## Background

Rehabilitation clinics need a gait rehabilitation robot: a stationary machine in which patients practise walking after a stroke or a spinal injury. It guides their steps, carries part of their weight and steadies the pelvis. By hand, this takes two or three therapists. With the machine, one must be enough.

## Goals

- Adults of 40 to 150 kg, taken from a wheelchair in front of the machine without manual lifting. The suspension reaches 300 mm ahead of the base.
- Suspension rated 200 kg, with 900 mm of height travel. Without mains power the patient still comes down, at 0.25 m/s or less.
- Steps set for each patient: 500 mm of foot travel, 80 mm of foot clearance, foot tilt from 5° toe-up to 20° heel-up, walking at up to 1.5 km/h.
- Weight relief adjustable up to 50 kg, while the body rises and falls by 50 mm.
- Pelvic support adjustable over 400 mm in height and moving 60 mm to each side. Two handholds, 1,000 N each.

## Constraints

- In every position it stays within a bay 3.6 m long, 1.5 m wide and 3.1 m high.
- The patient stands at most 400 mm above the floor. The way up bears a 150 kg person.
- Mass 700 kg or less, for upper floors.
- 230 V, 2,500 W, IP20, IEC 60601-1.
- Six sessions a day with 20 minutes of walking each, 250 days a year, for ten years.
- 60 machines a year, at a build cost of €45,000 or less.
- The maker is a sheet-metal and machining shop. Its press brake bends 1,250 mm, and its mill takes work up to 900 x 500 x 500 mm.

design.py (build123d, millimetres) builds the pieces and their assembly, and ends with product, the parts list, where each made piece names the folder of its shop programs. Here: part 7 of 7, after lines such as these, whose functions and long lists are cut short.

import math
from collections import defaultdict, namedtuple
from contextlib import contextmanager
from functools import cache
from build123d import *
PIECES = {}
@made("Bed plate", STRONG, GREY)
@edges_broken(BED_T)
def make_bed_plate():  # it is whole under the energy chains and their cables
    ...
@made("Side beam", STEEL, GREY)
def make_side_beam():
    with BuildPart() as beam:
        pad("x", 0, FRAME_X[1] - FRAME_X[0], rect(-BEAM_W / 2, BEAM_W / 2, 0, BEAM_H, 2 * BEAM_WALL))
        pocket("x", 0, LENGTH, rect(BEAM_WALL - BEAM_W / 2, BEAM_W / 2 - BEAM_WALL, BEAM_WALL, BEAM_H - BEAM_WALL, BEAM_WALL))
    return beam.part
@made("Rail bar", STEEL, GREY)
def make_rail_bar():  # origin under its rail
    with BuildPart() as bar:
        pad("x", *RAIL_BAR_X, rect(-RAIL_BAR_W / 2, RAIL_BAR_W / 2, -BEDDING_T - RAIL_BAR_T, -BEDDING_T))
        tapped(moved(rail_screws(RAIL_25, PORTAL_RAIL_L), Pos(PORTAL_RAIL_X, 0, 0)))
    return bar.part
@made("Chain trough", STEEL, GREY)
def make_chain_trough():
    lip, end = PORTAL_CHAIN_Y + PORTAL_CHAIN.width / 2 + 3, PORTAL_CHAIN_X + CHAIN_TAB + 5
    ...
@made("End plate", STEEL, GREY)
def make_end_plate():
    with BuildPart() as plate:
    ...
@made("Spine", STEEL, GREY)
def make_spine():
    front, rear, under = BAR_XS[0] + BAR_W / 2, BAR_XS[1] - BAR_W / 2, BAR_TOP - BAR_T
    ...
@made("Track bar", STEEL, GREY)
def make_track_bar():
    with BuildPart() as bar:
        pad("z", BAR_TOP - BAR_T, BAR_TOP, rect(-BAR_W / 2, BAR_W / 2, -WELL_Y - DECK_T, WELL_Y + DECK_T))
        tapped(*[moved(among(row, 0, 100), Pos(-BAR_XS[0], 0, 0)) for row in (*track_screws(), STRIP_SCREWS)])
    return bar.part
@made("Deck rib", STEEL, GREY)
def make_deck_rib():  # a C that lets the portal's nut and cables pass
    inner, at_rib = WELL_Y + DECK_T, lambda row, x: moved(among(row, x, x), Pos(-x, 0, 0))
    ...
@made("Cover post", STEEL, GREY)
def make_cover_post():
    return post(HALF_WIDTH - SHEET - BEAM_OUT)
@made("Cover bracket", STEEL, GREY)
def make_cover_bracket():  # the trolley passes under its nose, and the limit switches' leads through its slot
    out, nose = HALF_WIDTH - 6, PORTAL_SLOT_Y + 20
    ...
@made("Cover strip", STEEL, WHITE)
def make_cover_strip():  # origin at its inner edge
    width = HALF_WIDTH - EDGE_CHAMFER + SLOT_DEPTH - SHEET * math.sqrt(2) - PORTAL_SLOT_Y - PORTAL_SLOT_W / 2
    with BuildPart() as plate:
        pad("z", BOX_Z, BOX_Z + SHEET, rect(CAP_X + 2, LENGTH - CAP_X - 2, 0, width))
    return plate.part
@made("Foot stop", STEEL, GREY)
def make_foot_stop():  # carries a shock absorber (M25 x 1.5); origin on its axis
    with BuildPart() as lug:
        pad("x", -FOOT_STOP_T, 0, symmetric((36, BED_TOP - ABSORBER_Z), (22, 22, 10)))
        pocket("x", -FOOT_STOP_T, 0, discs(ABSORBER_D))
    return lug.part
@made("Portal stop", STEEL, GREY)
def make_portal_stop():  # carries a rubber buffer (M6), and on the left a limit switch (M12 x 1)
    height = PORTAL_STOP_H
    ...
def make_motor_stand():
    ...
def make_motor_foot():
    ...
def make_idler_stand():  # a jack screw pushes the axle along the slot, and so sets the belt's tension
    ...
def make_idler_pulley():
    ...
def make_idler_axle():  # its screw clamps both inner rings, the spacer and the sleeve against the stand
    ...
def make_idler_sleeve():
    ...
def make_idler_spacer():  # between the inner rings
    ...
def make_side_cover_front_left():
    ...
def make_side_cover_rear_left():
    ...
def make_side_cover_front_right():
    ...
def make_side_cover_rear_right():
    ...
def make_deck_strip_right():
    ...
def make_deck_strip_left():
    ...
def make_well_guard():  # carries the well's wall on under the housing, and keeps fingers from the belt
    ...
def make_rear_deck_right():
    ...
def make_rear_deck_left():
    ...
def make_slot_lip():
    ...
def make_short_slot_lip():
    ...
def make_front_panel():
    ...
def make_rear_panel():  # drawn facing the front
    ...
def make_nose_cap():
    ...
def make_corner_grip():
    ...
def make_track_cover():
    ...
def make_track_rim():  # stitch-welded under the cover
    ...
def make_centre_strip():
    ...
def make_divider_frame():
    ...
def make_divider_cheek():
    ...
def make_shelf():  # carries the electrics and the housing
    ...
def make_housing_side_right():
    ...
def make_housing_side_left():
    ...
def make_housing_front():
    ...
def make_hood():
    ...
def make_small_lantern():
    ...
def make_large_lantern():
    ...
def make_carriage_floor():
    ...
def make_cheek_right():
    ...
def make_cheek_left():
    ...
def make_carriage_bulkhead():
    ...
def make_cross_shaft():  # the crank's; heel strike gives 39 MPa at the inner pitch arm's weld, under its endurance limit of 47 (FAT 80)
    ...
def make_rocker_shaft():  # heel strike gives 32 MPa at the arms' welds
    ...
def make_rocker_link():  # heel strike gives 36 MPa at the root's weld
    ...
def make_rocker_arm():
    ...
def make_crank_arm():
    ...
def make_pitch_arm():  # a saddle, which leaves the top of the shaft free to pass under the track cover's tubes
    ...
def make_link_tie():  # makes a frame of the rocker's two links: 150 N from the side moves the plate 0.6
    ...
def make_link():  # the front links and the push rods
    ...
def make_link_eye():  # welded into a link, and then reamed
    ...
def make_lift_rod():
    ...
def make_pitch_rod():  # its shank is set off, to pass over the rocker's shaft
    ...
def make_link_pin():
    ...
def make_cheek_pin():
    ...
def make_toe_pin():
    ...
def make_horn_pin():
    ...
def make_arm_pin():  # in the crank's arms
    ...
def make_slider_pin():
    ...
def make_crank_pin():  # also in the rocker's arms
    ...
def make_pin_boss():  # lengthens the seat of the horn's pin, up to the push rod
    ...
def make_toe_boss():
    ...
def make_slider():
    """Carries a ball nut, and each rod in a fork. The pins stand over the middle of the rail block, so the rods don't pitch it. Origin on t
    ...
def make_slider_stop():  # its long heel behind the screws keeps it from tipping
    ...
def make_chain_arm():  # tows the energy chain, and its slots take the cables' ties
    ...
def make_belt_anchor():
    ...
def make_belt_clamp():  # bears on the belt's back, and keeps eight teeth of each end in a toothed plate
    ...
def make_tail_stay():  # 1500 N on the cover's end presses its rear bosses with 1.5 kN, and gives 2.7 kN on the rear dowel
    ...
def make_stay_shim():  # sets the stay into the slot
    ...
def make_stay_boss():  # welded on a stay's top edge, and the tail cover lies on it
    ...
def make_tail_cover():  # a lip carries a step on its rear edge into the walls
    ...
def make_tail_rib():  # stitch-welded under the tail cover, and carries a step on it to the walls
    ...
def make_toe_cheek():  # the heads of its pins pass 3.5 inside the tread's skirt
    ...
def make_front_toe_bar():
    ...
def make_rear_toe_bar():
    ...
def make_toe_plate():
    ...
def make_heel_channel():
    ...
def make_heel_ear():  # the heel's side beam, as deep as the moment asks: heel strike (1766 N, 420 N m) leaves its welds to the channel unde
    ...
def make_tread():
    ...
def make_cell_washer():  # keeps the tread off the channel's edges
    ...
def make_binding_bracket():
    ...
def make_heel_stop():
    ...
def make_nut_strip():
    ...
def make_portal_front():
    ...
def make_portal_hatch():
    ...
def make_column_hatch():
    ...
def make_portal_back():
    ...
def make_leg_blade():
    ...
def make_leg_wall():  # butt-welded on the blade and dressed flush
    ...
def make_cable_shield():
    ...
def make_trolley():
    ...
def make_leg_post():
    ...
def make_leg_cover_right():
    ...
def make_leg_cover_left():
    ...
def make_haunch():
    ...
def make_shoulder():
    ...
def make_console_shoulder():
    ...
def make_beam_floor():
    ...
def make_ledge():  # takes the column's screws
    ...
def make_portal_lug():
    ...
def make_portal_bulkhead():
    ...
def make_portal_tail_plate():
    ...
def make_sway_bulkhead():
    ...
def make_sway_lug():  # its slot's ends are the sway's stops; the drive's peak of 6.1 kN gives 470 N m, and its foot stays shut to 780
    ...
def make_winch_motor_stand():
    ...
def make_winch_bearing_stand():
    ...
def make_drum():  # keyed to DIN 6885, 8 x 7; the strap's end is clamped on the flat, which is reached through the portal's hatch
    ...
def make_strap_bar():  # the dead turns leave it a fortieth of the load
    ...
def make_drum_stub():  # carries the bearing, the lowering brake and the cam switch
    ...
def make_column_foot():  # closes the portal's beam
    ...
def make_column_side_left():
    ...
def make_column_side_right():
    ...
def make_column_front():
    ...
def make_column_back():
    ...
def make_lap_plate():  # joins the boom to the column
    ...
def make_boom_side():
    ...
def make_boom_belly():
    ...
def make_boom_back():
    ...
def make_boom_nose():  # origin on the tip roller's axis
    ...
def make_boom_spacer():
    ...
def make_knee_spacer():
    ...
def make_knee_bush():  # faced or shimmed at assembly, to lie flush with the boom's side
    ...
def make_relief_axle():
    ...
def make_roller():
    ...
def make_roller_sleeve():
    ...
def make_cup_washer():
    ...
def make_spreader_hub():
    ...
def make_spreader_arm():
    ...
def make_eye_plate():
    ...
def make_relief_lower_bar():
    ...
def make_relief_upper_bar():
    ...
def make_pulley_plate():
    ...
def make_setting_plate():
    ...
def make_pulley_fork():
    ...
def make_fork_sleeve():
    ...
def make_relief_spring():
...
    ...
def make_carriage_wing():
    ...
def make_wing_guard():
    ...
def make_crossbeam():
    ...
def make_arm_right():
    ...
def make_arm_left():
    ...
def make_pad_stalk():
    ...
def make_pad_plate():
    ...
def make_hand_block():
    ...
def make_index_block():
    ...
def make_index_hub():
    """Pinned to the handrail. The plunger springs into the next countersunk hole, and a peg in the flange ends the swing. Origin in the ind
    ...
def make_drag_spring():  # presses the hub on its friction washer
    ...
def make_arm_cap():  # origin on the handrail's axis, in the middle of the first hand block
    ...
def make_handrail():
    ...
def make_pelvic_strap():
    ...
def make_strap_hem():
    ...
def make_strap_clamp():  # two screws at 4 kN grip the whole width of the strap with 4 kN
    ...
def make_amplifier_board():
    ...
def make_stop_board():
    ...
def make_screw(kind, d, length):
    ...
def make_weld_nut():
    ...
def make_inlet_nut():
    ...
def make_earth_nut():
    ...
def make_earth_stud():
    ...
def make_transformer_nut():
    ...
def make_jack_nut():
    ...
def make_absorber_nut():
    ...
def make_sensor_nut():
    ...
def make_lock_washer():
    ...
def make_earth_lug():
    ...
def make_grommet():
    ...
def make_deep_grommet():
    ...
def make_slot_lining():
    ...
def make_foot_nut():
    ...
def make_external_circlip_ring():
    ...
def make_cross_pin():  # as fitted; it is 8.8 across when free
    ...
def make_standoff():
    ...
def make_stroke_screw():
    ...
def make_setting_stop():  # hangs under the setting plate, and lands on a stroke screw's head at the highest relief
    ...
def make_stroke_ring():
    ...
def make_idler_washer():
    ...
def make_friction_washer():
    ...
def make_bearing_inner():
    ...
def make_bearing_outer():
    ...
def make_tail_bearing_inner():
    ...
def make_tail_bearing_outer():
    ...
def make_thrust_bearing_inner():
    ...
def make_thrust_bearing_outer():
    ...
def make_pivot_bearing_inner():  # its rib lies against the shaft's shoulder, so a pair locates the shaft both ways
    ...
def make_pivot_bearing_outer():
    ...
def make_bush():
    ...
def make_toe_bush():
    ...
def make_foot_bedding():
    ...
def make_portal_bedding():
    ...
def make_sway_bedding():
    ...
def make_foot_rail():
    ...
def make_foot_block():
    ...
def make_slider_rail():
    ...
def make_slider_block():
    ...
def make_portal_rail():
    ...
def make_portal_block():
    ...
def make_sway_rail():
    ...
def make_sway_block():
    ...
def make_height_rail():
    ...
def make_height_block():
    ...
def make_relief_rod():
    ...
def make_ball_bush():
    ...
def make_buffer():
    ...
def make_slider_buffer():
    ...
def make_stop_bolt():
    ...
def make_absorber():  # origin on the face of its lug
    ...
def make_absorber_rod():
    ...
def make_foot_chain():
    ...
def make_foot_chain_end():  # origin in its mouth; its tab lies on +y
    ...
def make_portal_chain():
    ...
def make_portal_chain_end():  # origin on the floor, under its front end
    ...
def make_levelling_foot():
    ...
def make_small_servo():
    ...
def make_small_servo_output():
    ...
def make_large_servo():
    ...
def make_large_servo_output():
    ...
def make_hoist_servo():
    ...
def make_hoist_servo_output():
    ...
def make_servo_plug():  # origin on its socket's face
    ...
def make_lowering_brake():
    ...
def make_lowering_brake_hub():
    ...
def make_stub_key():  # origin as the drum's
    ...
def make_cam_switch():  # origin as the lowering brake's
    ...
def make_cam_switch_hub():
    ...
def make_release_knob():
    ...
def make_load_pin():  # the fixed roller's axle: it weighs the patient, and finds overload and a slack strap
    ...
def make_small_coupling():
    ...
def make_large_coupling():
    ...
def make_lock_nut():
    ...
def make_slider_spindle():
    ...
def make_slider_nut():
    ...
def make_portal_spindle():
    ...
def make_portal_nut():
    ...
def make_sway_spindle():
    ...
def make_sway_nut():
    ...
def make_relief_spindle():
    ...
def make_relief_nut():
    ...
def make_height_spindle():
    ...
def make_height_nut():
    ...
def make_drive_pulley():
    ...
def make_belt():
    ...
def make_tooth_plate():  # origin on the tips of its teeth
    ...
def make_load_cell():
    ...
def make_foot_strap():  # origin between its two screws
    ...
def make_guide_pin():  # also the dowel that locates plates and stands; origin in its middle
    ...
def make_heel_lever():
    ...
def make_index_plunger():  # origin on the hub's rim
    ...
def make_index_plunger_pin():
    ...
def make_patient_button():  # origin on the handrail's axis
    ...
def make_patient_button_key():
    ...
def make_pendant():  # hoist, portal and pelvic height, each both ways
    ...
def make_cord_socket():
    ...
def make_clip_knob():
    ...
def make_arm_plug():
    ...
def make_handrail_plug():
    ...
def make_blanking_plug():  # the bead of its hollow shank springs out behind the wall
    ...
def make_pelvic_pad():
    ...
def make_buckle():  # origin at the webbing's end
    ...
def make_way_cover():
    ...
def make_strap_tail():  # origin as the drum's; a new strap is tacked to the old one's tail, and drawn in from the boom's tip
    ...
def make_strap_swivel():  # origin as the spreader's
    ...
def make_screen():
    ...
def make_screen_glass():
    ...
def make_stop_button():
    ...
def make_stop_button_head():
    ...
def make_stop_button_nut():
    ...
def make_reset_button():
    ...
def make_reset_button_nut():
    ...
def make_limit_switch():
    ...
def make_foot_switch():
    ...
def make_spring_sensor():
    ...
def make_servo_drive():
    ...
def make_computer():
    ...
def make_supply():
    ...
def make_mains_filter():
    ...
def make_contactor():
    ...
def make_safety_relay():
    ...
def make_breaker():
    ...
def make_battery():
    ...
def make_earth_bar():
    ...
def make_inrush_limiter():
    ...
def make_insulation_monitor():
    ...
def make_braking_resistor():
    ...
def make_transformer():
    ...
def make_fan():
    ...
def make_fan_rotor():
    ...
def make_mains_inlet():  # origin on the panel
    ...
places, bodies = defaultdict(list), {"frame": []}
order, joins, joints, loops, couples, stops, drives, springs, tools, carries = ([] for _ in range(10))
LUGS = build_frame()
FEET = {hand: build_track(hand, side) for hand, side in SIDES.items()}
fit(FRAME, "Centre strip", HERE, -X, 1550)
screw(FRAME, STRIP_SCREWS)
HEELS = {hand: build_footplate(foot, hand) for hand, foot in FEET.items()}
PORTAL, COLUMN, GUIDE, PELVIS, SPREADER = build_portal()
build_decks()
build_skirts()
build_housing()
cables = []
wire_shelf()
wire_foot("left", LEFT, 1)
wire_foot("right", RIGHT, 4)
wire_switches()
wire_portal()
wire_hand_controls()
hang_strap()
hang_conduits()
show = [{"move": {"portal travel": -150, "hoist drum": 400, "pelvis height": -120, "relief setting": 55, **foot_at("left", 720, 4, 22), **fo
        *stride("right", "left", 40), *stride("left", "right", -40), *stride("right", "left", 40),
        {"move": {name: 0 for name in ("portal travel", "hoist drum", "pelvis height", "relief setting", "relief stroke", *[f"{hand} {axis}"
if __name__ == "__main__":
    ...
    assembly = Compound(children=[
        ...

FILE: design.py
        *[place * make_motor_stand() for place in places["Motor stand"]],  # Motor stand
        *[place * make_motor_foot() for place in places["Motor foot"]],  # Motor foot
        *[place * make_idler_stand() for place in places["Idler stand"]],  # Idler stand
        *[place * make_idler_pulley() for place in places["Idler pulley"]],  # Idler pulley
        *[place * make_idler_axle() for place in places["Idler axle"]],  # Idler axle
        *[place * make_idler_sleeve() for place in places["Idler sleeve"]],  # Idler sleeve
        *[place * make_idler_spacer() for place in places["Idler spacer"]],  # Idler spacer
        *[place * make_side_cover_front_left() for place in places["Side cover front left"]],  # Side cover front left
        *[place * make_side_cover_rear_left() for place in places["Side cover rear left"]],  # Side cover rear left
        *[place * make_side_cover_front_right() for place in places["Side cover front right"]],  # Side cover front right
        *[place * make_side_cover_rear_right() for place in places["Side cover rear right"]],  # Side cover rear right
        *[place * make_deck_strip_right() for place in places["Deck strip right"]],  # Deck strip right
        *[place * make_deck_strip_left() for place in places["Deck strip left"]],  # Deck strip left
        *[place * make_well_guard() for place in places["Well guard"]],  # Well guard
        *[place * make_rear_deck_right() for place in places["Rear deck right"]],  # Rear deck right
        *[place * make_rear_deck_left() for place in places["Rear deck left"]],  # Rear deck left
        *[place * make_slot_lip() for place in places["Slot lip"]],  # Slot lip
        *[place * make_short_slot_lip() for place in places["Short slot lip"]],  # Short slot lip
        *[place * make_front_panel() for place in places["Front panel"]],  # Front panel
        *[place * make_rear_panel() for place in places["Rear panel"]],  # Rear panel
        *[place * make_nose_cap() for place in places["Nose cap"]],  # Nose cap
        *[place * make_corner_grip() for place in places["Corner grip"]],  # Corner grip
        *[place * make_track_cover() for place in places["Track cover"]],  # Track cover
        *[place * make_track_rim() for place in places["Track rim"]],  # Track rim
        *[place * make_centre_strip() for place in places["Centre strip"]],  # Centre strip
        *[place * make_divider_frame() for place in places["Divider frame"]],  # Divider frame
        *[place * make_divider_cheek() for place in places["Divider cheek"]],  # Divider cheek
        *[place * make_shelf() for place in places["Shelf"]],  # Shelf
        *[place * make_housing_side_right() for place in places["Housing side right"]],  # Housing side right
        *[place * make_housing_side_left() for place in places["Housing side left"]],  # Housing side left
        *[place * make_housing_front() for place in places["Housing front"]],  # Housing front
        *[place * make_hood() for place in places["Hood"]],  # Hood
        *[place * make_small_lantern() for place in places["Small lantern"]],  # Small lantern
        *[place * make_large_lantern() for place in places["Large lantern"]],  # Large lantern
        *[place * make_carriage_floor() for place in places["Carriage floor"]],  # Carriage floor
        *[place * make_cheek_right() for place in places["Cheek right"]],  # Cheek right
        *[place * make_cheek_left() for place in places["Cheek left"]],  # Cheek left
        *[place * make_carriage_bulkhead() for place in places["Carriage bulkhead"]],  # Carriage bulkhead
        *[place * make_cross_shaft() for place in places["Cross shaft"]],  # Cross shaft
        *[place * make_rocker_shaft() for place in places["Rocker shaft"]],  # Rocker shaft
        *[place * make_rocker_link() for place in places["Rocker link"]],  # Rocker link
        *[place * make_rocker_arm() for place in places["Rocker arm"]],  # Rocker arm
        *[place * make_crank_arm() for place in places["Crank arm"]],  # Crank arm
        *[place * make_pitch_arm() for place in places["Pitch arm"]],  # Pitch arm
        *[place * make_link_tie() for place in places["Link tie"]],  # Link tie
        *[place * make_link() for place in places["Link"]],  # Link
        *[place * make_link_eye() for place in places["Link eye"]],  # Link eye
        *[place * make_lift_rod() for place in places["Lift rod"]],  # Lift rod
        *[place * make_pitch_rod() for place in places["Pitch rod"]],  # Pitch rod
        *[place * make_link_pin() for place in places["Link pin"]],  # Link pin
        *[place * make_cheek_pin() for place in places["Cheek pin"]],  # Cheek pin
        *[place * make_toe_pin() for place in places["Toe pin"]],  # Toe pin
        *[place * make_horn_pin() for place in places["Horn pin"]],  # Horn pin
        *[place * make_arm_pin() for place in places["Arm pin"]],  # Arm pin
        *[place * make_slider_pin() for place in places["Slider pin"]],  # Slider pin
        *[place * make_crank_pin() for place in places["Crank pin"]],  # Crank pin
        *[place * make_pin_boss() for place in places["Pin boss"]],  # Pin boss
        *[place * make_toe_boss() for place in places["Toe boss"]],  # Toe boss
        *[place * make_slider() for place in places["Slider"]],  # Slider
        *[place * make_slider_stop() for place in places["Slider stop"]],  # Slider stop
        *[place * make_chain_arm() for place in places["Chain arm"]],  # Chain arm
        *[place * make_belt_anchor() for place in places["Belt anchor"]],  # Belt anchor
        *[place * make_belt_clamp() for place in places["Belt clamp"]],  # Belt clamp
        *[place * make_tail_stay() for place in places["Tail stay"]],  # Tail stay
        *[place * make_stay_shim() for place in places["Stay shim"]],  # Stay shim
        *[place * make_stay_boss() for place in places["Stay boss"]],  # Stay boss
        *[place * make_tail_cover() for place in places["Tail cover"]],  # Tail cover
        *[place * make_tail_rib() for place in places["Tail rib"]],  # Tail rib
        *[place * make_toe_cheek() for place in places["Toe cheek"]],  # Toe cheek
        *[place * make_front_toe_bar() for place in places["Front toe bar"]],  # Front toe bar
        *[place * make_rear_toe_bar() for place in places["Rear toe bar"]],  # Rear toe bar
        *[place * make_toe_plate() for place in places["Toe plate"]],  # Toe plate
        *[place * make_heel_channel() for place in places["Heel channel"]],  # Heel channel
        *[place * make_heel_ear() for place in places["Heel ear"]],  # Heel ear
        *[place * make_tread() for place in places["Tread"]],  # Tread
        *[place * make_cell_washer() for place in places["Cell washer"]],  # Cell washer
        *[place * make_binding_bracket() for place in places["Binding bracket"]],  # Binding bracket
        *[place * make_heel_stop() for place in places["Heel stop"]],  # Heel stop
        *[place * make_nut_strip() for place in places["Nut strip"]],  # Nut strip
        *[place * make_portal_front() for place in places["Portal front"]],  # Portal front
        *[place * make_portal_hatch() for place in places["Portal hatch"]],  # Portal hatch
        *[place * make_column_hatch() for place in places["Column hatch"]],  # Column hatch
        *[place * make_portal_back() for place in places["Portal back"]],  # Portal back
        *[place * make_leg_blade() for place in places["Leg blade"]],  # Leg blade
        *[place * make_leg_wall() for place in places["Leg wall"]],  # Leg wall
        *[place * make_cable_shield() for place in places["Cable shield"]],  # Cable shield
        *[place * make_trolley() for place in places["Trolley"]],  # Trolley
        *[place * make_leg_post() for place in places["Leg post"]],  # Leg post
        *[place * make_leg_cover_right() for place in places["Leg cover right"]],  # Leg cover right
        *[place * make_leg_cover_left() for place in places["Leg cover left"]],  # Leg cover left
        *[place * make_haunch() for place in places["Haunch"]],  # Haunch
        *[place * make_shoulder() for place in places["Shoulder"]],  # Shoulder
        *[place * make_console_shoulder() for place in places["Console shoulder"]],  # Console shoulder
        *[place * make_beam_floor() for place in places["Beam floor"]],  # Beam floor
        *[place * make_ledge() for place in places["Ledge"]],  # Ledge
        *[place * make_portal_lug() for place in places["Portal lug"]],  # Portal lug
        *[place * make_portal_bulkhead() for place in places["Portal bulkhead"]],  # Portal bulkhead
        *[place * make_portal_tail_plate() for place in places["Portal tail plate"]],  # Portal tail plate
        *[place * make_sway_bulkhead() for place in places["Sway bulkhead"]],  # Sway bulkhead
        *[place * make_sway_lug() for place in places["Sway lug"]],  # Sway lug
        *[place * make_winch_motor_stand() for place in places["Winch motor stand"]],  # Winch motor stand
        *[place * make_winch_bearing_stand() for place in places["Winch bearing stand"]],  # Winch bearing stand
        *[place * make_drum() for place in places["Drum"]],  # Drum
        *[place * make_strap_bar() for place in places["Strap bar"]],  # Strap bar
        *[place * make_drum_stub() for place in places["Drum stub"]],  # Drum stub
        *[place * make_column_foot() for place in places["Column foot"]],  # Column foot
        *[place * make_column_side_left() for place in places["Column side left"]],  # Column side left
        *[place * make_column_side_right() for place in places["Column side right"]],  # Column side right
        *[place * make_column_front() for place in places["Column front"]],  # Column front
        *[place * make_column_back() for place in places["Column back"]],  # Column back
        *[place * make_lap_plate() for place in places["Lap plate"]],  # Lap plate
        *[place * make_boom_side() for place in places["Boom side"]],  # Boom side
        *[place * make_boom_belly() for place in places["Boom belly"]],  # Boom belly
        *[place * make_boom_back() for place in places["Boom back"]],  # Boom back
        *[place * make_boom_nose() for place in places["Boom nose"]],  # Boom nose
        *[place * make_boom_spacer() for place in places["Boom spacer"]],  # Boom spacer
        *[place * make_knee_spacer() for place in places["Knee spacer"]],  # Knee spacer
        *[place * make_knee_bush() for place in places["Knee bush"]],  # Knee bush
        *[place * make_relief_axle() for place in places["Relief axle"]],  # Relief axle
        *[place * make_roller() for place in places["Roller"]],  # Roller
        *[place * make_roller_sleeve() for place in places["Roller sleeve"]],  # Roller sleeve
        *[place * make_cup_washer() for place in places["Cup washer"]],  # Cup washer
        *[place * make_spreader_hub() for place in places["Spreader hub"]],  # Spreader hub
        *[place * make_spreader_arm() for place in places["Spreader arm"]],  # Spreader arm
        *[place * make_eye_plate() for place in places["Eye plate"]],  # Eye plate
        *[place * make_relief_lower_bar() for place in places["Relief lower bar"]],  # Relief lower bar
        *[place * make_relief_upper_bar() for place in places["Relief upper bar"]],  # Relief upper bar
        *[place * make_pulley_plate() for place in places["Pulley plate"]],  # Pulley plate
        *[place * make_setting_plate() for place in places["Setting plate"]],  # Setting plate
        *[place * make_pulley_fork() for place in places["Pulley fork"]],  # Pulley fork
        *[place * make_fork_sleeve() for place in places["Fork sleeve"]],  # Fork sleeve
        *[place * make_relief_spring() for place in places["Relief spring"]],  # Relief spring
        *[place * make_spring_guide() for place in places["Spring guide"]],  # Spring guide
        *[place * make_wall_bush() for place in places["Wall bush"]],  # Wall bush
        *[place * make_sway_plate() for place in places["Sway plate"]],  # Sway plate
        *[place * make_guide_bracket() for place in places["Guide bracket"]],  # Guide bracket
        *[place * make_guide_gusset() for place in places["Guide gusset"]],  # Guide gusset
        *[place * make_sway_cover() for place in places["Sway cover"]],  # Sway cover
        *[place * make_bracket_post() for place in places["Bracket post"]],  # Bracket post
        *[place * make_conduit_clip() for place in places["Conduit clip"]],  # Conduit clip
        *[place * make_guide_channel() for place in places["Guide channel"]],  # Guide channel
        *[place * make_guide_bar() for place in places["Guide bar"]],  # Guide bar
        *[place * make_guide_bulkhead() for place in places["Guide bulkhead"]],  # Guide bulkhead
        *[place * make_guide_cap() for place in places["Guide cap"]],  # Guide cap
        *[place * make_guide_stop() for place in places["Guide stop"]],  # Guide stop
        *[place * make_cable_guard() for place in places["Cable guard"]],  # Cable guard
        *[place * make_guide_lip() for place in places["Guide lip"]],  # Guide lip
        *[place * make_height_plate() for place in places["Height plate"]],  # Height plate
        *[place * make_height_lug() for place in places["Height lug"]],  # Height lug
        *[place * make_carriage_wing() for place in places["Carriage wing"]],  # Carriage wing
        *[place * make_wing_guard() for place in places["Wing guard"]],  # Wing guard
        *[place * make_crossbeam() for place in places["Crossbeam"]],  # Crossbeam
        *[place * make_arm_right() for place in places["Arm right"]],  # Arm right
        *[place * make_arm_left() for place in places["Arm left"]],  # Arm left
        *[place * make_pad_stalk() for place in places["Pad stalk"]],  # Pad stalk
        *[place * make_pad_plate() for place in places["Pad plate"]],  # Pad plate
        *[place * make_hand_block() for place in places["Hand block"]],  # Hand block
        *[place * make_index_block() for place in places["Index block"]],  # Index block
        *[place * make_index_hub() for place in places["Index hub"]],  # Index hub
        *[place * make_drag_spring() for place in places["Drag spring"]],  # Drag spring
        *[place * make_arm_cap() for place in places["Arm cap"]],  # Arm cap
        *[place * make_handrail() for place in places["Handrail"]],  # Handrail
        *[place * make_pelvic_strap() for place in places["Pelvic strap"]],  # Pelvic strap
        *[place * make_strap_hem() for place in places["Strap hem"]],  # Strap hem
        *[place * make_strap_clamp() for place in places["Strap clamp"]],  # Strap clamp
        *[place * make_amplifier_board() for place in places["Amplifier board"]],  # Amplifier board
        *[place * make_stop_board() for place in places["Stop board"]],  # Stop board
        *[place * make_weld_nut() for place in places["Weld nut"]],  # Weld nut
        *[place * make_inlet_nut() for place in places["Inlet nut"]],  # Inlet nut
        *[place * make_earth_nut() for place in places["Earth nut"]],  # Earth nut
        *[place * make_earth_stud() for place in places["Earth stud"]],  # Earth stud
        *[place * make_transformer_nut() for place in places["Transformer nut"]],  # Transformer nut
        *[place * make_jack_nut() for place in places["Jack nut"]],  # Jack nut
        *[place * make_absorber_nut() for place in places["Absorber nut"]],  # Absorber nut
        *[place * make_sensor_nut() for place in places["Sensor nut"]],  # Sensor nut
        *[place * make_lock_washer() for place in places["Lock washer"]],  # Lock washer
        *[place * make_earth_lug() for place in places["Earth lug"]],  # Earth lug
        *[place * make_grommet() for place in places["Grommet"]],  # Grommet
        *[place * make_deep_grommet() for place in places["Deep grommet"]],  # Deep grommet
        *[place * make_slot_lining() for place in places["Slot lining"]],  # Slot lining
        *[place * make_foot_nut() for place in places["Foot nut"]],  # Foot nut
        *[place * make_external_circlip_ring() for place in places["Circlip"]],  # Circlip
        *[place * make_cross_pin() for place in places["Cross pin"]],  # Cross pin
        *[place * make_standoff() for place in places["Standoff"]],  # Standoff
        *[place * make_stroke_screw() for place in places["Stroke screw"]],  # Stroke screw
        *[place * make_setting_stop() for place in places["Setting stop"]],  # Setting stop
        *[place * make_stroke_ring() for place in places["Stroke ring"]],  # Stroke ring
        *[place * make_idler_washer() for place in places["Idler washer"]],  # Idler washer
        *[place * make_friction_washer() for place in places["Friction washer"]],  # Friction washer
        *[place * make_bearing_inner() for place in places["Bearing inner"]],  # Bearing inner
        *[place * make_bearing_outer() for place in places["Bearing outer"]],  # Bearing outer
        *[place * make_tail_bearing_inner() for place in places["Tail bearing inner"]],  # Tail bearing inner
        *[place * make_tail_bearing_outer() for place in places["Tail bearing outer"]],  # Tail bearing outer
        *[place * make_thrust_bearing_inner() for place in places["Thrust bearing inner"]],  # Thrust bearing inner
        *[place * make_thrust_bearing_outer() for place in places["Thrust bearing outer"]],  # Thrust bearing outer
        *[place * make_bush() for place in places["Bush"]],  # Bush
        *[place * make_toe_bush() for place in places["Toe bush"]],  # Toe bush
        *[place * make_pivot_bearing_inner() for place in places["Pivot bearing inner"]],  # Pivot bearing inner
        *[place * make_pivot_bearing_outer() for place in places["Pivot bearing outer"]],  # Pivot bearing outer
        *[place * make_foot_bedding() for place in places["Foot bedding"]],  # Foot bedding
        *[place * make_portal_bedding() for place in places["Portal bedding"]],  # Portal bedding
        *[place * make_sway_bedding() for place in places["Sway bedding"]],  # Sway bedding
        *[place * make_foot_rail() for place in places["Foot rail"]],  # Foot rail
        *[place * make_foot_block() for place in places["Foot block"]],  # Foot block
        *[place * make_slider_rail() for place in places["Slider rail"]],  # Slider rail
        *[place * make_slider_block() for place in places["Slider block"]],  # Slider block
        *[place * make_portal_rail() for place in places["Portal rail"]],  # Portal rail
        *[place * make_portal_block() for place in places["Portal block"]],  # Portal block
        *[place * make_sway_rail() for place in places["Sway rail"]],  # Sway rail
        *[place * make_sway_block() for place in places["Sway block"]],  # Sway block
        *[place * make_height_rail() for place in places["Height rail"]],  # Height rail
        *[place * make_height_block() for place in places["Height block"]],  # Height block
        *[place * make_relief_rod() for place in places["Relief rod"]],  # Relief rod
        *[place * make_ball_bush() for place in places["Ball bush"]],  # Ball bush
        *[place * make_buffer() for place in places["Buffer"]],  # Buffer
        *[place * make_slider_buffer() for place in places["Slider buffer"]],  # Slider buffer
        *[place * make_stop_bolt() for place in places["Stop bolt"]],  # Stop bolt
        *[place * make_absorber() for place in places["Absorber"]],  # Absorber
        *[place * make_absorber_rod() for place in places["Absorber rod"]],  # Absorber rod
        *[place * make_foot_chain() for place in places["Foot chain"]],  # Foot chain
        *[place * make_foot_chain_end() for place in places["Foot chain end"]],  # Foot chain end
        *[place * make_portal_chain() for place in places["Portal chain"]],  # Portal chain
        *[place * make_portal_chain_end() for place in places["Portal chain end"]],  # Portal chain end
        *[place * make_levelling_foot() for place in places["Levelling foot"]],  # Levelling foot
        *[place * make_small_servo() for place in places["Small servo"]],  # Small servo
        *[place * make_small_servo_output() for place in places["Small servo output"]],  # Small servo output
        *[place * make_large_servo() for place in places["Large servo"]],  # Large servo
        *[place * make_large_servo_output() for place in places["Large servo output"]],  # Large servo output
        *[place * make_hoist_servo() for place in places["Hoist servo"]],  # Hoist servo
        *[place * make_hoist_servo_output() for place in places["Hoist servo output"]],  # Hoist servo output
        *[place * make_servo_plug() for place in places["Servo plug"]],  # Servo plug
        *[place * make_lowering_brake() for place in places["Lowering brake"]],  # Lowering brake
        *[place * make_lowering_brake_hub() for place in places["Lowering brake hub"]],  # Lowering brake hub
        *[place * make_stub_key() for place in places["Stub key"]],  # Stub key
        *[place * make_cam_switch() for place in places["Cam switch"]],  # Cam switch
        *[place * make_cam_switch_hub() for place in places["Cam switch hub"]],  # Cam switch hub
        *[place * make_release_knob() for place in places["Release knob"]],  # Release knob
        *[place * make_load_pin() for place in places["Load pin"]],  # Load pin
        *[place * make_small_coupling() for place in places["Small coupling"]],  # Small coupling
        *[place * make_large_coupling() for place in places["Large coupling"]],  # Large coupling
        *[place * make_lock_nut() for place in places["Lock nut"]],  # Lock nut
        *[place * make_slider_spindle() for place in places["Slider spindle"]],  # Slider spindle
        *[place * make_slider_nut() for place in places["Slider nut"]],  # Slider nut
        *[place * make_portal_spindle() for place in places["Portal spindle"]],  # Portal spindle
        *[place * make_portal_nut() for place in places["Portal nut"]],  # Portal nut
        *[place * make_sway_spindle() for place in places["Sway spindle"]],  # Sway spindle
        *[place * make_sway_nut() for place in places["Sway nut"]],  # Sway nut
        *[place * make_relief_spindle() for place in places["Relief spindle"]],  # Relief spindle
        *[place * make_relief_nut() for place in places["Relief nut"]],  # Relief nut
        *[place * make_height_spindle() for place in places["Height spindle"]],  # Height spindle
        *[place * make_height_nut() for place in places["Height nut"]],  # Height nut
        *[place * make_drive_pulley() for place in places["Drive pulley"]],  # Drive pulley
        *[place * make_belt() for place in places["Belt"]],  # Belt
        *[place * make_tooth_plate() for place in places["Tooth plate"]],  # Tooth plate
        *[place * make_load_cell() for place in places["Load cell"]],  # Load cell
        *[place * make_foot_strap() for place in places["Foot strap"]],  # Foot strap
        *[place * make_guide_pin() for place in places["Guide pin"]],  # Guide pin
        *[place * make_heel_lever() for place in places["Heel lever"]],  # Heel lever
        *[place * make_index_plunger() for place in places["Index plunger"]],  # Index plunger
        *[place * make_index_plunger_pin() for place in places["Index plunger pin"]],  # Index plunger pin
        *[place * make_patient_button() for place in places["Patient button"]],  # Patient button
        *[place * make_patient_button_key() for place in places["Patient button key"]],  # Patient button key
        *[place * make_pendant() for place in places["Pendant"]],  # Pendant
        *[place * make_cord_socket() for place in places["Cord socket"]],  # Cord socket
        *[place * make_clip_knob() for place in places["Clip knob"]],  # Clip knob
        *[place * make_arm_plug() for place in places["Arm plug"]],  # Arm plug

        *[place * make_handrail_plug() for place in places["Handrail plug"]],  # Handrail plug
        *[place * make_blanking_plug() for place in places["Blanking plug"]],  # Blanking plug
        *[place * make_pelvic_pad() for place in places["Pelvic pad"]],  # Pelvic pad
        *[place * make_buckle() for place in places["Buckle"]],  # Buckle
        *[place * make_way_cover() for place in places["Way cover"]],  # Way cover
        *[place * make_strap_tail() for place in places["Strap tail"]],  # Strap tail
        *[place * make_strap_swivel() for place in places["Strap swivel"]],  # Strap swivel
        *[place * make_screen() for place in places["Screen"]],  # Screen
        *[place * make_screen_glass() for place in places["Screen glass"]],  # Screen glass
        *[place * make_stop_button() for place in places["Stop button"]],  # Stop button
        *[place * make_stop_button_head() for place in places["Stop button head"]],  # Stop button head
        *[place * make_stop_button_nut() for place in places["Stop button nut"]],  # Stop button nut
        *[place * make_reset_button() for place in places["Reset button"]],  # Reset button
        *[place * make_reset_button_nut() for place in places["Reset button nut"]],  # Reset button nut
        *[place * make_limit_switch() for place in places["Limit switch"]],  # Limit switch
        *[place * make_foot_switch() for place in places["Foot switch"]],  # Foot switch
        *[place * make_spring_sensor() for place in places["Spring sensor"]],  # Spring sensor
        *[place * make_servo_drive() for place in places["Servo drive"]],  # Servo drive
        *[place * make_computer() for place in places["Computer"]],  # Computer
        *[place * make_supply() for place in places["Supply"]],  # Supply
        *[place * make_mains_filter() for place in places["Mains filter"]],  # Mains filter
        *[place * make_contactor() for place in places["Contactor"]],  # Contactor
        *[place * make_safety_relay() for place in places["Safety relay"]],  # Safety relay
        *[place * make_breaker() for place in places["Breaker"]],  # Breaker
        *[place * make_battery() for place in places["Battery"]],  # Battery
        *[place * make_earth_bar() for place in places["Earth bar"]],  # Earth bar
        *[place * make_inrush_limiter() for place in places["Inrush limiter"]],  # Inrush limiter
        *[place * make_insulation_monitor() for place in places["Insulation monitor"]],  # Insulation monitor
        *[place * make_braking_resistor() for place in places["Braking resistor"]],  # Braking resistor
        *[place * make_transformer() for place in places["Transformer"]],  # Transformer
        *[place * make_fan() for place in places["Fan"]],  # Fan
        *[place * make_fan_rotor() for place in places["Fan rotor"]],  # Fan rotor
        *[place * make_mains_inlet() for place in places["Mains inlet"]],  # Mains inlet
        *[place * make_screw("button", 3, 5) for place in places["Button screw M3x5"]],  # Button screw M3x5
        *[place * make_screw("button", 4, 6) for place in places["Button screw M4x6"]],  # Button screw M4x6
        *[place * make_screw("button", 4, 8) for place in places["Button screw M4x8"]],  # Button screw M4x8
        *[place * make_screw("button", 4, 10) for place in places["Button screw M4x10"]],  # Button screw M4x10
        *[place * make_screw("button", 4, 12) for place in places["Button screw M4x12"]],  # Button screw M4x12
        *[place * make_screw("button", 5, 8) for place in places["Button screw M5x8"]],  # Button screw M5x8
        *[place * make_screw("button", 5, 10) for place in places["Button screw M5x10"]],  # Button screw M5x10
        *[place * make_screw("button", 5, 12) for place in places["Button screw M5x12"]],  # Button screw M5x12
        *[place * make_screw("button", 5, 16) for place in places["Button screw M5x16"]],  # Button screw M5x16
        *[place * make_screw("button", 5, 25) for place in places["Button screw M5x25"]],  # Button screw M5x25
        *[place * make_screw("button", 6, 12) for place in places["Button screw M6x12"]],  # Button screw M6x12
        *[place * make_screw("button", 6, 16) for place in places["Button screw M6x16"]],  # Button screw M6x16
        *[place * make_screw("button", 6, 20) for place in places["Button screw M6x20"]],  # Button screw M6x20
        *[place * make_screw("button", 6, 30) for place in places["Button screw M6x30"]],  # Button screw M6x30
        *[place * make_screw("button", 8, 20) for place in places["Button screw M8x20"]],  # Button screw M8x20
        *[place * make_screw("button", 10, 25) for place in places["Button screw M10x25"]],  # Button screw M10x25
        *[place * make_screw("cap", 3, 6) for place in places["Cap screw M3x6"]],  # Cap screw M3x6
        *[place * make_screw("cap", 4, 8) for place in places["Cap screw M4x8"]],  # Cap screw M4x8
        *[place * make_screw("cap", 4, 14) for place in places["Cap screw M4x14"]],  # Cap screw M4x14
        *[place * make_screw("cap", 4, 20) for place in places["Cap screw M4x20"]],  # Cap screw M4x20
        *[place * make_screw("cap", 4, 30) for place in places["Cap screw M4x30"]],  # Cap screw M4x30
        *[place * make_screw("cap", 5, 10) for place in places["Cap screw M5x10"]],  # Cap screw M5x10
        *[place * make_screw("cap", 5, 12) for place in places["Cap screw M5x12"]],  # Cap screw M5x12
        *[place * make_screw("cap", 5, 16) for place in places["Cap screw M5x16"]],  # Cap screw M5x16
        *[place * make_screw("cap", 5, 20) for place in places["Cap screw M5x20"]],  # Cap screw M5x20
        *[place * make_screw("cap", 5, 50) for place in places["Cap screw M5x50"]],  # Cap screw M5x50
        *[place * make_screw("cap", 5, 55) for place in places["Cap screw M5x55"]],  # Cap screw M5x55
        *[place * make_screw("cap", 5, 90) for place in places["Cap screw M5x90"]],  # Cap screw M5x90
        *[place * make_screw("cap", 6, 12) for place in places["Cap screw M6x12"]],  # Cap screw M6x12
        *[place * make_screw("cap", 6, 14) for place in places["Cap screw M6x14"]],  # Cap screw M6x14
        *[place * make_screw("cap", 6, 16) for place in places["Cap screw M6x16"]],  # Cap screw M6x16
        *[place * make_screw("cap", 6, 20) for place in places["Cap screw M6x20"]],  # Cap screw M6x20
        *[place * make_screw("cap", 6, 22) for place in places["Cap screw M6x22"]],  # Cap screw M6x22
        *[place * make_screw("cap", 6, 25) for place in places["Cap screw M6x25"]],  # Cap screw M6x25
        *[place * make_screw("cap", 6, 35) for place in places["Cap screw M6x35"]],  # Cap screw M6x35
        *[place * make_screw("cap", 6, 50) for place in places["Cap screw M6x50"]],  # Cap screw M6x50
        *[place * make_screw("cap", 6, 55) for place in places["Cap screw M6x55"]],  # Cap screw M6x55
        *[place * make_screw("cap", 6, 100) for place in places["Cap screw M6x100"]],  # Cap screw M6x100
        *[place * make_screw("cap", 8, 20) for place in places["Cap screw M8x20"]],  # Cap screw M8x20
        *[place * make_screw("cap", 8, 25) for place in places["Cap screw M8x25"]],  # Cap screw M8x25
        *[place * make_screw("flat", 3, 6) for place in places["Flat screw M3x6"]],  # Flat screw M3x6
        *[place * make_screw("flat", 3, 10) for place in places["Flat screw M3x10"]],  # Flat screw M3x10
        *[place * make_screw("flat", 4, 16) for place in places["Flat screw M4x16"]],  # Flat screw M4x16
        *[place * make_screw("flat", 5, 12) for place in places["Flat screw M5x12"]],  # Flat screw M5x12
        *[place * make_screw("flat", 6, 25) for place in places["Flat screw M6x25"]],  # Flat screw M6x25
        *[place * make_screw("flat", 10, 30) for place in places["Flat screw M10x30"]],  # Flat screw M10x30
        *[place * make_screw("flat", 10, 35) for place in places["Flat screw M10x35"]],  # Flat screw M10x35
        *[place * make_screw("hex", 6, 40) for place in places["Hex screw M6x40"]],  # Hex screw M6x40
        *[place * make_screw("hex", 10, 20) for place in places["Hex screw M10x20"]],  # Hex screw M10x20
        *[place * make_screw("hex", 16, 35) for place in places["Hex screw M16x35"]],  # Hex screw M16x35
        *[place * make_screw("set", 5, 12) for place in places["Set screw M5x12"]],  # Set screw M5x12
        *[place * make_screw("set", 5, 16) for place in places["Set screw M5x16"]],  # Set screw M5x16
        *[place * make_screw("set", 6, 12) for place in places["Set screw M6x12"]],  # Set screw M6x12
        *[place * make_screw("tapping", 3.5, 25) for place in places["Tapping screw 3.5x25"]],  # Tapping screw 3.5x25
        *[place * make_screw("tapping", 3.5, 32) for place in places["Tapping screw 3.5x32"]],  # Tapping screw 3.5x32
    ])

    product = {
        "name": "R-Gait gait rehabilitation robot",
        "yearly": 60,

        "pieces": PIECES,
        "bodies": bodies,
        "joins": joins,
        "joints": joints,
        "loops": loops,
        "couples": couples,
        "stops": stops,
        "springs": springs,
        "drives": drives,
        "tools": tools,
        "carries": carries,
        # These are screwed together and aligned first; their dowel holes are then drilled and reamed through both, and they stay a marked set.
        "tolerances": {"together": [["Cheek left", "Carriage floor"], ["Cheek right", "Carriage floor"], ["Sway plate", "Sway lug"]]},
        # Mains: inlet with switch and 16 A breaker > filter > inrush limiter > 2.5 kVA isolating transformer > two-pole 10 A breaker; an insulation monitor reports a first fault to the computer.
        # Earth: inlet > stud on the spine > earth bar on the shelf > studs on both foot carriages, the portal, the rear panel and the housing's four covers; each motor by its cable.
        # Decks, track covers and side covers are bonded to the frame by their screws, whose seats are masked from the coat.
        # 230 V 10 A: breaker > two contactors in series > the eleven drives, linked one to the next.
        # DC link, 325 to 390 V: shared by all drives. What the feet and the hoist give back (190 W when 200 kg is lowered) goes through the chopper of drive 8 into the 200 W resistor.
        # 24 V 13 A: breaker > supply > backup module > computer (1.7 A) and stop board (8 A fuse): drives' logic and brakes (5.5 A), safety relay, contactors, switches, fans.
        # Rescue needs no power: the red knob on the portal's back opens the hoist's brake for as long as it is pulled, the patient's weight (25 kg or more) turns the planetary gear back,
        # and the lowering brake on the drum holds the descent to 0.17 m/s. The backup module only keeps the computer and the drives' logic alive.
        # Two leads a servo: motor and brake (4 x 0.75 or 4 x 0.5 mm2 and a pair, for 5 or 2.8 A rated and 15 or 8.5 A for 3 s), and encoder. They come from these drives:
        # 1 portal, 2 to 4 left travel, lift and pitch, 5 to 7 right travel, lift and pitch, 8 hoist, 9 sway, 10 relief, 11 pelvis height.
        # An energy chain carries the leads to each foot carriage and to the portal, bent to 7.8 diameters or more, and tied at both ends.
        # Five chains enter at drive 1 and are looped on to drive 11: 230 V, the DC link, 24 V for logic and brakes (1.5 mm2, from the stop board), both channels of STO (from the safety relay) and EtherCAT.
        # Computer: EtherCAT to the drives; RS-485 and 24 V to each amplifier board with its four load cells; the screen, and through it the pendant; the spring sensor;
        # the load pin, which stops the hoist above 2.2 kN and when the strap goes slack.
        # Stop board: eight limit inputs (1 to 4 feet, 5 and 6 portal, 7 and 8 the hoist's cam switch, top and bottom) and two fans. Both stop buttons and the patient's button lie in series
        # to the safety relay, which drops the contactors and STO; the brakes then close.
        # The buttons' second channel goes straight to the relay, and is not drawn on its own
        # A reset button, held down, bridges the limit switches, so that an axis can be driven off its switch.
        "cables": cables,
        "order": order,
        "show": show,
        "spec": {"grams": 700000, "volts": 230, "watts": 2500, "ip": 20},
    }
